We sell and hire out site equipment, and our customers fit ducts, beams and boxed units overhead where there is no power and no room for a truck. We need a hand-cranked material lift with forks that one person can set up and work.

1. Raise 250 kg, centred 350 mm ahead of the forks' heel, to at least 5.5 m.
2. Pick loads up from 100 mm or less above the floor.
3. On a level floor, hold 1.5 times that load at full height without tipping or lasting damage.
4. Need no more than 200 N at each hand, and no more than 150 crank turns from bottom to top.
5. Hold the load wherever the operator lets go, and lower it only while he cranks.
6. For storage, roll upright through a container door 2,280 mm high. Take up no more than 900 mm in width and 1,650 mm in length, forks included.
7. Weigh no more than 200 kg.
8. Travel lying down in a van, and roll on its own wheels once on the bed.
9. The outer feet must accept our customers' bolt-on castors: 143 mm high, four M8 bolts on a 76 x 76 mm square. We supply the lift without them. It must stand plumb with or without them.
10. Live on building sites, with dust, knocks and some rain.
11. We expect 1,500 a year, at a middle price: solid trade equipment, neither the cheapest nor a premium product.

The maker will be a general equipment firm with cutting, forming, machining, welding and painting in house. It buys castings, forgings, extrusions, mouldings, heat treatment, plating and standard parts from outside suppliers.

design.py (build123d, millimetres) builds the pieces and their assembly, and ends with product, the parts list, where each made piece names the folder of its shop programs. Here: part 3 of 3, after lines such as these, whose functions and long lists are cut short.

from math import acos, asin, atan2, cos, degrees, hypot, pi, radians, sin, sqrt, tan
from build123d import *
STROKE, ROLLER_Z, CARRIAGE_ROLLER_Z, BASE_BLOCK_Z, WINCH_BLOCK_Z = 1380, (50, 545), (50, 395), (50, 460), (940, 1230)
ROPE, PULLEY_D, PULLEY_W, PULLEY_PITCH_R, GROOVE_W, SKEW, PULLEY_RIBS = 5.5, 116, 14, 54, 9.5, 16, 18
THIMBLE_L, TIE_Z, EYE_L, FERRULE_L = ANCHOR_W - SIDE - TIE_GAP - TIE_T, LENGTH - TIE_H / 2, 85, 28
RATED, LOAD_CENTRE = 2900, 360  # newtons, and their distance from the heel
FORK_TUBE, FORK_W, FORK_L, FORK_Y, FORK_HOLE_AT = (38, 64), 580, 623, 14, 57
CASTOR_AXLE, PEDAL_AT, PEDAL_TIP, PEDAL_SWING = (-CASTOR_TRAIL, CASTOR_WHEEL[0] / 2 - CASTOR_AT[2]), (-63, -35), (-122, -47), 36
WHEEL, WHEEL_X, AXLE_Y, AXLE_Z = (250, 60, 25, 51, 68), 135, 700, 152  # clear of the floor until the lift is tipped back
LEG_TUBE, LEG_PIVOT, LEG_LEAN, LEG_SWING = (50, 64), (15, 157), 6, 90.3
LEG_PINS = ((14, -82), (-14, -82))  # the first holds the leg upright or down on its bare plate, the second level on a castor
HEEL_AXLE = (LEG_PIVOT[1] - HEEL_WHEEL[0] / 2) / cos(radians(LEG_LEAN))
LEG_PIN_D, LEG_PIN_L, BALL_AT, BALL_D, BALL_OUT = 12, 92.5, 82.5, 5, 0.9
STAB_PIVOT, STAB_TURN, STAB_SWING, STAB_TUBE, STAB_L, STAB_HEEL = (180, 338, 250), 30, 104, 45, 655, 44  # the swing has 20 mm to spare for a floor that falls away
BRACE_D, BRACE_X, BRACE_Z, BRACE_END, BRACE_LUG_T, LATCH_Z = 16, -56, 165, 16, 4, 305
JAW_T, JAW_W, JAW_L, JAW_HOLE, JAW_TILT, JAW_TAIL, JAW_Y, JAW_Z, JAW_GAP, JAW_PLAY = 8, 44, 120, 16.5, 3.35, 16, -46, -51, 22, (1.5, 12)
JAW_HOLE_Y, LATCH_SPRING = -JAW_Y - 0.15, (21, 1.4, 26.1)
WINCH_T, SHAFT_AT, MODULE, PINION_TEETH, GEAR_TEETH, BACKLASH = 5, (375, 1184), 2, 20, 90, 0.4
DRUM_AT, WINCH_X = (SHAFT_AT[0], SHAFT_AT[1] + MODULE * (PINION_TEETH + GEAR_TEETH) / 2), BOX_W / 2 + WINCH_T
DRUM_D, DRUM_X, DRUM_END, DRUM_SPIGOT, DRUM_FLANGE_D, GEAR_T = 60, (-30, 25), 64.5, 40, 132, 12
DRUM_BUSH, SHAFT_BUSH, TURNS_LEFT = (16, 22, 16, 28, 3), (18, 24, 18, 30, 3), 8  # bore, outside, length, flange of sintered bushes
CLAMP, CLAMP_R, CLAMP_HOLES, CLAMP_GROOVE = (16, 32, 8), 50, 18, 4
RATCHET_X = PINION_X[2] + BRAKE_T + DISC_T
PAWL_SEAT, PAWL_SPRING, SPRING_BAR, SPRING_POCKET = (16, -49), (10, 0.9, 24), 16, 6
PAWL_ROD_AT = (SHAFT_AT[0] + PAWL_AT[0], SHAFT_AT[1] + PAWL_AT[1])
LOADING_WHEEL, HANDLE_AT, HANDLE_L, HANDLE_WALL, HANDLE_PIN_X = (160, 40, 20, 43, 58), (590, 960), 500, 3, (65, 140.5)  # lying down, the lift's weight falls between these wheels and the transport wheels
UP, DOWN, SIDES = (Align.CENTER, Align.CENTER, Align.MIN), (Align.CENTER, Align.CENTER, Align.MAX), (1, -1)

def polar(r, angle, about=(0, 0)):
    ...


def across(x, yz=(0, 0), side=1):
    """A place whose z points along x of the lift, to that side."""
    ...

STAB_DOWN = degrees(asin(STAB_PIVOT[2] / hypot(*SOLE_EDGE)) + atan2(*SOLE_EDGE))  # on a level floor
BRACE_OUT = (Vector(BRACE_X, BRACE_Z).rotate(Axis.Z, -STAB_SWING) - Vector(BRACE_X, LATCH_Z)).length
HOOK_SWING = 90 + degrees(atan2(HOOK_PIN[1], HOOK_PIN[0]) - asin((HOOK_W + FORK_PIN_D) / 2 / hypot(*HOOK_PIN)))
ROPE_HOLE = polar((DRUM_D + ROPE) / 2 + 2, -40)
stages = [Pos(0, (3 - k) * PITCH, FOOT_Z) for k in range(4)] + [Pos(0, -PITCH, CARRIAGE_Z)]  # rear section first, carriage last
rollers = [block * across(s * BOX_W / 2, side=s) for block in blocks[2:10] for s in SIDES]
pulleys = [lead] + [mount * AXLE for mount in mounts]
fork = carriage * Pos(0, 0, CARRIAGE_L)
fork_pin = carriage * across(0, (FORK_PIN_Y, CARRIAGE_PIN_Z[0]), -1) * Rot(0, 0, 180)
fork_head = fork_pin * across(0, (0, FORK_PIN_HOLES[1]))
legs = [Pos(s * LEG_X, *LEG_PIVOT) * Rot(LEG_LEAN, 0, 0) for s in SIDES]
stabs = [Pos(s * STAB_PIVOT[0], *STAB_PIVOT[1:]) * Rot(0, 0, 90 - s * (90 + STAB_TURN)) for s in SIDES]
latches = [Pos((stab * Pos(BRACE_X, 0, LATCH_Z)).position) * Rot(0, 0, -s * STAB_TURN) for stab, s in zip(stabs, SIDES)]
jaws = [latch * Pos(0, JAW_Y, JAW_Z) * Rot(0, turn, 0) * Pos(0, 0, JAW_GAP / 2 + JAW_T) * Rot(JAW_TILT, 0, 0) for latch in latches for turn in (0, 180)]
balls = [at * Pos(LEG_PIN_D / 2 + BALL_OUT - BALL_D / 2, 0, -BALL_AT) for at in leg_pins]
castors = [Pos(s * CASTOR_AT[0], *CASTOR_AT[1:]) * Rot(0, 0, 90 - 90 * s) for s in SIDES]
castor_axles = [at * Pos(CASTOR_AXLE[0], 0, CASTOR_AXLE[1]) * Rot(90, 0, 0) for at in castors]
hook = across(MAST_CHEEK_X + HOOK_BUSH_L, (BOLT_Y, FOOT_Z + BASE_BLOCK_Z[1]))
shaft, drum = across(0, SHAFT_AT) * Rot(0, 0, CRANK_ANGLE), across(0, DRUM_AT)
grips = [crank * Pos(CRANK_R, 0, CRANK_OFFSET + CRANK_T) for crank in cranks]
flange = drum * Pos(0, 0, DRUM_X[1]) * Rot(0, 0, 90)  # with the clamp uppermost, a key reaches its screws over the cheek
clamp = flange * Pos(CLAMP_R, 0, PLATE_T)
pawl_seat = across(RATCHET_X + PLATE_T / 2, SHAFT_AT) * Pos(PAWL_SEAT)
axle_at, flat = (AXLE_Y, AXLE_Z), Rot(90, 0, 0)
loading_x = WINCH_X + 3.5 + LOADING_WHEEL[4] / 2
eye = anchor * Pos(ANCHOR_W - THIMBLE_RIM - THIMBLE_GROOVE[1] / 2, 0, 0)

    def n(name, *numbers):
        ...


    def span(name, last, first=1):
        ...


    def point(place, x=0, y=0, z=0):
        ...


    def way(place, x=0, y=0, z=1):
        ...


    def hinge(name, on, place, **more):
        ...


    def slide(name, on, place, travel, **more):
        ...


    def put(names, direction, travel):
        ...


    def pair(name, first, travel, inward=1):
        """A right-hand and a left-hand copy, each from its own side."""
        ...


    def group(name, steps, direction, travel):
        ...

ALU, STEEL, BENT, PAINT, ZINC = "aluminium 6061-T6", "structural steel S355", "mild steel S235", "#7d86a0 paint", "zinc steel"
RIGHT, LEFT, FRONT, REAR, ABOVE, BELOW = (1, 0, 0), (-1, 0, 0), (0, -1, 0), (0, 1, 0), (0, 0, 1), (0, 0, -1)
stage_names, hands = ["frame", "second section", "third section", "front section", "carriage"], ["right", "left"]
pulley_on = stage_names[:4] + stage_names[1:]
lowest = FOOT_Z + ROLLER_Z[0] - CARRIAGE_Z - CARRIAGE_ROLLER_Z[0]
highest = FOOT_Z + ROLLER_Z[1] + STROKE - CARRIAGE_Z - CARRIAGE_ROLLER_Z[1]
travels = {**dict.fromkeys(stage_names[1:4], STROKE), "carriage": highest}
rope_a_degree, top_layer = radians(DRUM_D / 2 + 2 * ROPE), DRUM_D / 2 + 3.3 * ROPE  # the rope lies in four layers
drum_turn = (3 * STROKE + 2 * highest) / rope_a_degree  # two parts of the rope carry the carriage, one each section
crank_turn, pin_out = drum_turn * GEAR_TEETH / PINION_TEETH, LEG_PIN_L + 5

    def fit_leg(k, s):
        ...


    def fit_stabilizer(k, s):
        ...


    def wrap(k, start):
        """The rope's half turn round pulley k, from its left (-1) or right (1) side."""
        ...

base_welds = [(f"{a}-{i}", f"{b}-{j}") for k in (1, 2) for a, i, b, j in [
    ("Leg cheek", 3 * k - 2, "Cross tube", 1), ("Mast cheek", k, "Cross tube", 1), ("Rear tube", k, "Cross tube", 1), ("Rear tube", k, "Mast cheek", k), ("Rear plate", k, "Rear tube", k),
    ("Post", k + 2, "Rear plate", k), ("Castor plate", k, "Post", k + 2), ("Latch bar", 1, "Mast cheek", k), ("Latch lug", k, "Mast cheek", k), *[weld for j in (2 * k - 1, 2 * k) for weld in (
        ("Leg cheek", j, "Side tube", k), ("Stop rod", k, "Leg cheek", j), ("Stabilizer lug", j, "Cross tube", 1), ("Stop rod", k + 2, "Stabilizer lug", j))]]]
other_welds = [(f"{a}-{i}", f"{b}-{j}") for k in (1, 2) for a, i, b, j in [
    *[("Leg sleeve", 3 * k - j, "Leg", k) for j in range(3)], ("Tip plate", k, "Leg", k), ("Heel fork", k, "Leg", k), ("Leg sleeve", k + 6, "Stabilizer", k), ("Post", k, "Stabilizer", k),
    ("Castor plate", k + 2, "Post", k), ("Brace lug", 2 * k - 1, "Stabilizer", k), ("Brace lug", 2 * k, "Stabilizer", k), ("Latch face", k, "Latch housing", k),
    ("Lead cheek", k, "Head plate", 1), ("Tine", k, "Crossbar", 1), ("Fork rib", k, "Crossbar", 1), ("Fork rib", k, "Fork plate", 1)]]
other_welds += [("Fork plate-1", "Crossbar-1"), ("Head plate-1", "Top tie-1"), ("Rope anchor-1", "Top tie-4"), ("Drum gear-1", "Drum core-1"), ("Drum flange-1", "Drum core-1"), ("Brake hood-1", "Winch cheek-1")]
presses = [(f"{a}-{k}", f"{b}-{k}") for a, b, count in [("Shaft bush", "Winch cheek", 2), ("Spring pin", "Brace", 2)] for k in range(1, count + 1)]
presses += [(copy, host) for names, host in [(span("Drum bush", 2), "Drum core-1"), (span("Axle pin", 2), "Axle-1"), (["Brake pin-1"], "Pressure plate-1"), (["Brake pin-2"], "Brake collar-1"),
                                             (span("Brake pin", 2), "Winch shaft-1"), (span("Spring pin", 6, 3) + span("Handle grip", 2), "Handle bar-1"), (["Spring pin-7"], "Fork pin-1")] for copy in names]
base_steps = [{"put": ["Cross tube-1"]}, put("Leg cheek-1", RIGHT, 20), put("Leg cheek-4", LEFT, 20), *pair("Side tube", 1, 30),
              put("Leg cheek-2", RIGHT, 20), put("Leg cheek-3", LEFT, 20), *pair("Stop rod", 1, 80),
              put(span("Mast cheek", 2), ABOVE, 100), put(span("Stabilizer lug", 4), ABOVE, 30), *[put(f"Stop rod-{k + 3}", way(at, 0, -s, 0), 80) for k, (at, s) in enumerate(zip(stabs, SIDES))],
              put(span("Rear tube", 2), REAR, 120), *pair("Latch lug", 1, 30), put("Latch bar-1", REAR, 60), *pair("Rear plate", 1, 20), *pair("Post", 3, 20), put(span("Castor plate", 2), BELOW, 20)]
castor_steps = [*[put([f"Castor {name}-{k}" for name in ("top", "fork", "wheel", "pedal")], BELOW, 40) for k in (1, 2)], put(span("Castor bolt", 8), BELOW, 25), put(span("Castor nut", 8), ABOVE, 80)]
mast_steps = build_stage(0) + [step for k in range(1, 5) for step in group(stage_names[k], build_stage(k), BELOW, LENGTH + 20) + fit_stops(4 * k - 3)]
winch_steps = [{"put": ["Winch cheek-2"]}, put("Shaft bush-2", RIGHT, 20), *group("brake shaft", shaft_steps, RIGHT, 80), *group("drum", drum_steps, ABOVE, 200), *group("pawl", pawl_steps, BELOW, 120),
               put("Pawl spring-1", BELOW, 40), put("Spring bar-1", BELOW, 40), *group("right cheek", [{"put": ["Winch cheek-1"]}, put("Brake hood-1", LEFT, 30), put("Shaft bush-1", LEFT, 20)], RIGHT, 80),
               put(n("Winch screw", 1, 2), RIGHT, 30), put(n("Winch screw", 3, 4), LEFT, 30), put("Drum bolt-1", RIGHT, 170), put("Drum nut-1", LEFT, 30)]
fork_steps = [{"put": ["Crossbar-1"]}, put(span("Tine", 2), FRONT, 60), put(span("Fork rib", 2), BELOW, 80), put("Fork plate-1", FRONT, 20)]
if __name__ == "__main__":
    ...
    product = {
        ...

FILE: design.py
        "joins": [*[[*two, "weld"] for two in base_welds + other_welds],  # MIG
                  *[[*two, "press"] for two in presses], *[[f"Pulley-{k}", f"Outer ring-{k}", "overmould"] for k in range(1, 9)],
                  ["Rope coil-1", "Drum core-1", "linked"], ["Rope eye-1", "Rope thimble-1", "linked"],  # coil, cable and eye are one rope
                  ["Fork clip-1", "Fork pin-1", "clamp"]],
        "joints": [
            # Turned backward, the crank also lowers the carriage to its lowest place; that is left out of this range
            hinge("crank", "frame", across(0, SHAFT_AT, -1), range=[0, crank_turn], after={f"{hand} leg": LEG_SWING for hand in hands}, holds_by=["Pawl-1", "Ratchet wheel-1"]),
            hinge("ratchet", "crank", across(RATCHET_X, SHAFT_AT, -1), holds_by=["Friction disc-1", "Ratchet wheel-1"]),  # it slips between the discs when lowering
            hinge("drum", "frame", drum),
            hinge("handle", "frame", across(0, HANDLE_AT)),
            hinge("pawl", "frame", across(RATCHET_X, PAWL_ROD_AT), range=[0, 9]),
            *[slide(stage_names[k], stage_names[k - 1], stages[k], [0, STROKE] if k < 4 else [lowest, highest]) for k in range(1, 5)],
            *[hinge(f"pulley {k}", on, at) for k, (on, at) in enumerate(zip(pulley_on, pulleys), 1)],
            *[hinge(f"roller {k + 1}", stage_names[k // 4 + 1], at) for k, at in enumerate(rollers)],
            hinge("hold-down", "frame", hook * Rot(180, 0, 0), range=[0, HOOK_SWING], holds_by=["Wave washer-1", "Hold-down-1"]),
            # The stabilizers go down first, and prop the base while the legs swing
            *[joint for k, (hand, s) in enumerate(zip(hands, SIDES)) for joint in (
                hinge(f"{hand} leg", "frame", legs[k] * across(0), range=[0, LEG_SWING], after={f"{hand} stabilizer": STAB_DOWN, f"{hand} detent": BALL_OUT, f"{hand} leg pin": pin_out},
                      holds_by=[f"Leg pin-{k + 1}", f"Leg cheek-{2 * k + 1}"]),
                slide(f"{hand} leg pin", f"{hand} leg", legs[k] * across(0, LEG_PINS[0], s), [0, pin_out], after={f"{hand} detent": BALL_OUT}, comes_out=True),
                slide(f"{hand} detent", f"{hand} leg pin", balls[k] * across(0, side=-1), [0, BALL_OUT]),
                hinge(f"{hand} heel wheel", f"{hand} leg", legs[k] * across(0, (0, -HEEL_AXLE))),
                hinge(f"{hand} castor", "frame", castors[k]),
                hinge(f"{hand} castor wheel", f"{hand} castor", castor_axles[k]),
                hinge(f"{hand} castor brake", f"{hand} castor", castors[k] * Pos(PEDAL_AT[0], 0, PEDAL_AT[1]) * flat, range=[0, PEDAL_SWING], holds_by=[f"Castor pedal-{k + 1}", f"Castor fork-{k + 1}"]),
                hinge(f"{hand} transport wheel", "frame", across(s * WHEEL_X, axle_at)),
                hinge(f"{hand} loading wheel", "handle", across(s * loading_x, HANDLE_AT)),
                hinge(f"{hand} grip", "crank", grips[k]),
                hinge(f"{hand} stabilizer", "frame", stabs[k] * Rot(-90, 0, 0), range=[0, STAB_SWING], after={f"latch plate {2 * k + j}": JAW_TILT for j in (1, 2)},
                      holds_by=[f"Latch plate-{2 * k + 1}", f"Brace-{k + 1}"]),
                hinge(f"{hand} brace", f"{hand} stabilizer", stabs[k] * Pos(BRACE_X, 0, BRACE_Z) * flat),
                slide(f"{hand} latch", f"{hand} brace", latches[k], [-5, BRACE_OUT + BRACE_Z - LATCH_Z + 1]))],
            *[hinge(f"latch plate {k + 1}", f"{hands[k // 2]} latch", at * across(0, side=-1), range=[0, JAW_TILT]) for k, at in enumerate(jaws)],
        ],
        "stops": [{"joint": stage_names[k], "at": at, "between": [f"Roller-{4 * k - 3 + j}", f"Stop-{4 * k - 3 + j}"]}
                  for k in range(1, 5) for j, at in zip((0, 2), (0, STROKE) if k < 4 else (lowest, highest))]
                 + [{"joint": f"latch plate {k + 1}", "at": JAW_TILT, "between": [f"Latch plate-{k + 1}", f"Latch face-{k // 2 + 1}"]} for k in range(4)]
                 + [{"joint": "hold-down", "at": HOOK_SWING, "between": ["Hold-down-1", "Fork pin-1"]}],
        "loops": [{"between": [f"{hand} latch", "frame"], "at": point(at), "axis": way(at, 0, 1, 0)} for hand, at in zip(hands, latches)],
        "couples": [{"follows": "drum", "drive": "crank", "ratio": PINION_TEETH / GEAR_TEETH, "between": ["Drum gear-1", "Pinion-1"]},
                    # The rope lifts the carriage first and then the sections, front to rear; here they share it evenly
                    *[{"follows": name, "drive": "drum", "ratio": travel / drum_turn, "cable": True} for name, travel in travels.items()]],
        "followers": [{"joint": "pawl", "between": ["Pawl-1", "Ratchet wheel-1"], "toward": -1}],
        "springs": [{"copy": "Pawl spring-1", "from": ["pawl", point(pawl_seat)], "to": ["frame", point(pawl_seat, 0, -PAWL_SPRING[2])]},
                    *[{"copy": f"Latch spring-{k + 1}", "from": [f"latch plate {2 * k + 1}", point(at, z=JAW_Z + LATCH_SPRING[2] / 2)], "to": [f"latch plate {2 * k + 2}", point(at, z=JAW_Z - LATCH_SPRING[2] / 2)]}
                      for k, at in enumerate(latches)]],
        "cables": [{"d": ROPE, "finish": ZINC, "through": [
            ["drum", point(clamp, 0, CLAMP[0], ROPE / 2), REAR], ["drum", point(clamp, 0, -CLAMP[0] / 2, ROPE / 2), REAR], ["drum", point(flange, *ROPE_HOLE), LEFT],
            *[["drum", point(drum, *polar((DRUM_D + ROPE) / 2, a), DRUM_X[1] - ROPE * k), way(drum, *polar(1, a - 90), 0)] for k, a in ((1, 10), (2, -30), (3, -70), (4, -105), (6, -140))],
            ["frame", point(across(0, DRUM_AT), -(DRUM_D + ROPE) / 2, 0, DRUM_X[1] - ROPE * TURNS_LEFT), (0.02, -0.03, 1)],
            *[spot for k in range(1, 5) for spot in wrap(k, -1) + wrap(k + 4, 1)],
            ["front section", point(eye, z=-EYE_L), ABOVE]]}],
        "order": [
            *base_steps, *castor_steps, *group("mast", mast_steps, FRONT, 400), put(span("Mast shim", 2), ABOVE, 500),
            *pair("Washer M12", 1, 20), put("Washer M12-3", LEFT, 20), *pair("Bolt M12", 8, 50), put("Bolt M12-10", LEFT, 50),
            *[put(f"{name}-1", RIGHT, 90) for name in ("Hold-down bush", "Hold-down", "Wave washer", "Hold-down washer", "Hold-down bolt")], *fit_stabilizer(1, 1), *fit_stabilizer(2, -1),
            *group("winch", winch_steps, REAR, 300), *pair("Washer M12", 4, 20), *pair("Washer M12", 6, 20), *pair("Bolt M12", 11, 50), *pair("Bolt M12", 13, 50),
            put("Rope clamp-1", ABOVE, 100), put(span("Clamp screw", 2), RIGHT, 50), {"put": ["Rope coil-1"], "in_place": "wound"},
            put("Gear cover-1", LEFT, 50), put(span("Cover screw", 2), LEFT, 20),
            put(span("Transport wheel", 2), REAR, 260), put([*span("Outer spacer", 2), "Inner spacer-1"], REAR, 200), put("Axle-1", RIGHT, 560), put(span("Axle pin", 2), REAR, 100),
            *pair("Strut", 1, 250), *pair("Strut bolt", 1, 40), *pair("Strut bolt", 3, 40), *pair("Strut nut", 1, 25, -1), *pair("Strut nut", 3, 25, -1),
            put("Handle bar-1", RIGHT, 400), put(n("Spring pin", 3, 4), REAR, 60), *pair("Wheel washer", 1, 200), *pair("Loading wheel", 1, 200), *pair("Wheel washer", 3, 150),
            put(n("Spring pin", 5, 6), REAR, 60), *pair("Handle grip", 1, 120),
            *pair("Crank", 1, 40), *pair("Crank washer", 1, 30), *pair("Crank nut", 1, 30), *[put([f"Grip spindle-{k}", f"Crank grip-{k}"], (s, 0, 0), 40) for k, s in enumerate(SIDES, 1)], *pair("Grip nut", 1, 25, -1),
            *group("fork", fork_steps, FRONT, 200), *group("fork pin", [{"put": ["Fork pin-1"]}, put("Spring pin-7", way(fork_head), 40)], LEFT, 215),
            put("Fork clip-1", way(fork_pin, 1, 0, 0), 70), *fit_leg(1, 1), *fit_leg(2, -1)],
        "show": [{"move": {f"latch plate {k}": JAW_TILT for k in range(1, 5)}, "seconds": 0.2},
                 *[{"move": {f"{hand} stabilizer": STAB_DOWN}, "seconds": 0.6} for hand in hands],
                 {"move": {**{f"latch plate {k}": 0 for k in range(1, 5)}, **{f"{hand} detent": BALL_OUT for hand in hands}}, "seconds": 0.1},
                 {"move": {f"{hand} leg pin": pin_out for hand in hands}, "seconds": 0.3},
                 {"move": {f"{hand} leg": LEG_SWING for hand in hands}, "seconds": 0.9},
                 {"move": {f"{hand} leg pin": 0 for hand in hands}, "seconds": 0.3},
                 {"move": {"crank": crank_turn}, "seconds": 4, "steady": True}],
        "carries": [{"on": span("Tine", 2), "newtons": RATED}],  # on a level floor with legs and stabilizers lowered, not as it stands stowed
        "spec": {"size": [None, None, 2190], "grams": 166000, "mates": [["Castor plate-3", "holes 76"], ["Tip plate-1", "holes 76"]],
                 # Hardest near full height, where one part of the rope carries the load from the drum's top layer
                 "work": [{"drive": "crank", "by": "arm", "out": "drum", "travel": drum_turn, "newtons": RATED * top_layer}],
                 "loads": [{"on": f"Tine-{k}", "newtons": RATED / 2, "way": (0, 0, -1), "at": point(fork, s * (FORK_W - FORK_TUBE[0]) / 2, -LOAD_CENTRE, FORK_TUBE[1])} for k, s in enumerate(SIDES, 1)]},
    }
